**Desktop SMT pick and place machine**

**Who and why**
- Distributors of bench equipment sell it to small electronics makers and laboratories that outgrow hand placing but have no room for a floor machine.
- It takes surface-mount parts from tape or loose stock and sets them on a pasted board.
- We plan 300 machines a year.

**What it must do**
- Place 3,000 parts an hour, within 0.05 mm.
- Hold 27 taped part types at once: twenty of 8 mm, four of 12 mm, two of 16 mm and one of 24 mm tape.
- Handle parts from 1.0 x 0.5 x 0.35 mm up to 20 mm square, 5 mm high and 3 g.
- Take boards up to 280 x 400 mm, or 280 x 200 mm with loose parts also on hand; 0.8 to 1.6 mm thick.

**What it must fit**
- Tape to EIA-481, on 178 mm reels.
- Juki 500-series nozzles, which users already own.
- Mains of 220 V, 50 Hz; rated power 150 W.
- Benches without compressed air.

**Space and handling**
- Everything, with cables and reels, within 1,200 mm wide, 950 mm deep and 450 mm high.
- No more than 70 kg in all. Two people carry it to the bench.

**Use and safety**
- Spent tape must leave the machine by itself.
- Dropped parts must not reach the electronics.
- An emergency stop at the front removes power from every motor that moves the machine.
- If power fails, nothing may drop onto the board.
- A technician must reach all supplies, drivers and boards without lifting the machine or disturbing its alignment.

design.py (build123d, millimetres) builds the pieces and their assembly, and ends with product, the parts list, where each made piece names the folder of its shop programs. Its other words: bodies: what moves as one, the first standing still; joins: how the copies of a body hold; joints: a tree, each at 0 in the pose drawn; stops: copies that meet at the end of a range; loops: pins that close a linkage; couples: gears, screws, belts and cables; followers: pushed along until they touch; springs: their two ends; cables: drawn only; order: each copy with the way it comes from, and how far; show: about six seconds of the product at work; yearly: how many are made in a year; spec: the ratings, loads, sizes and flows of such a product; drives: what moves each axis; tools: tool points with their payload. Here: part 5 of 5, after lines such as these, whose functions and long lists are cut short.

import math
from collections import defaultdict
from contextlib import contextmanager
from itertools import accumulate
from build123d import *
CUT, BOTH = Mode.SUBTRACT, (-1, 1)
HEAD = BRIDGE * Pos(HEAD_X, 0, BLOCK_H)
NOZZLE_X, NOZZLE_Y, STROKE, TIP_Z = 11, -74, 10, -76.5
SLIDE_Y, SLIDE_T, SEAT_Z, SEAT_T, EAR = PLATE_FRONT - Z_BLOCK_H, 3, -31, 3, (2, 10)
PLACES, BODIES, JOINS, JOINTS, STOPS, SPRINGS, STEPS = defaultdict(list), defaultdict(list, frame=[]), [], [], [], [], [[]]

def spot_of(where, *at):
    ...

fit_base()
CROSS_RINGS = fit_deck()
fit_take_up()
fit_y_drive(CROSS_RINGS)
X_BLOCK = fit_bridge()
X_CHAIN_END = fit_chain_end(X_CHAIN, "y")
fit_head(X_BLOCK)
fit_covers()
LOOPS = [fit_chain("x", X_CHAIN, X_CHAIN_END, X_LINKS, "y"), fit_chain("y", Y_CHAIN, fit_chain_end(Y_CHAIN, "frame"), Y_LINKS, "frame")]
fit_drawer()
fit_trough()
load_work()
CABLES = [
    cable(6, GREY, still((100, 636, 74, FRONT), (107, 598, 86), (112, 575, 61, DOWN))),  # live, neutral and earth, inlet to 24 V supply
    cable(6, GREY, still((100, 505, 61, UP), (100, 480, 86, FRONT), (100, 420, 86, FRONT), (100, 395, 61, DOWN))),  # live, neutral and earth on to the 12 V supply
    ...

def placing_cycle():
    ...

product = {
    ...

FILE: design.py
    # 220 V: inlet with switch, 4 A slow fuse and filter; three-core lead to both supplies; the inlet's earth has its own stud, and base, deck and trough their wires.
    # 12 V, 4 A: small supply; feeds the computer, whose USB ports feed both cameras.
    # 24 V, 14.6 A: large supply, to the motion board. With X and Y at rated force and speed and both pumps on it gives 9.8 A; with both drivers at their limit, 13.7 A.
    # 24 V control, 0.4 A, behind a 0.75 A resettable fuse: fan, ring lights, sensors, stop circuit and the 5 V converter.
    # 24 V drives: behind the 16 A relay K1. The controller closes it on a start command, once the rail is precharged; its coil runs through the stop button's first contact.
    # The button's second contact opens the enable line of all six drivers. The controller reads both contacts and the rail, and so finds a welded relay.
    # 5 V, 0.5 A: converter on the motion board; controller, serial line and the logic of the drivers.
    # Y motor and encoder (3.6 A, fuse 5 A): first servo driver, by a rear gland. X motor and encoder (2.5 A, fuse 5 A): second servo driver, by conduit and Y chain.
    # Each servo driver takes step, direction and enable, and reports alarm and in-position.
    # Small motors (1.1 A together, fuse 2 A): film motor (1.2 A a phase), driver A4, by a rear gland; Z (1 A) and nozzles (0.6 A), drivers A1 to A3, by the 28-core cable.
    # Valves (0.25 A, resettable fuse 0.5 A): two for vacuum, two for blow-off and one for the pin, by the 28-core cable. Pumps (1 A each, fuse 3 A): by the trough's plug.
    # The 28 cores: 12 for motors, 8 for valves (each latching vacuum valve has two coils), 4 for signals, 3 for light and sensors; one is spare.
    # Each light, valve coil and pump has its own transistor. X and Y home sensors: own leads. Rocker, pin-up and vacuum sensors: by the head board. No axis has a brake.
    # Air, 0.4 MPa in the receiver and 0.3 after the regulator: a feed and a blow-off take 6 ml of free air, so the pump starts once in about 30 parts.
    "cables": CABLES,
    "order": STEPS[0],
    "show": placing_cycle(),
    "spec": {"grams": 56000, "volts": 220, "watts": 150,
             "flows": [{"of": "air", "bar": -0.9, "in": spot_of(HEAD, s * NOZZLE_X, NOZZLE_Y, TIP_Z + 11), "out": spot_of(HEAD, s * NOZZLE_X, NOZZLE_Y, SEAT_Z + 43), "bore": 1} for s in BOTH]},
}
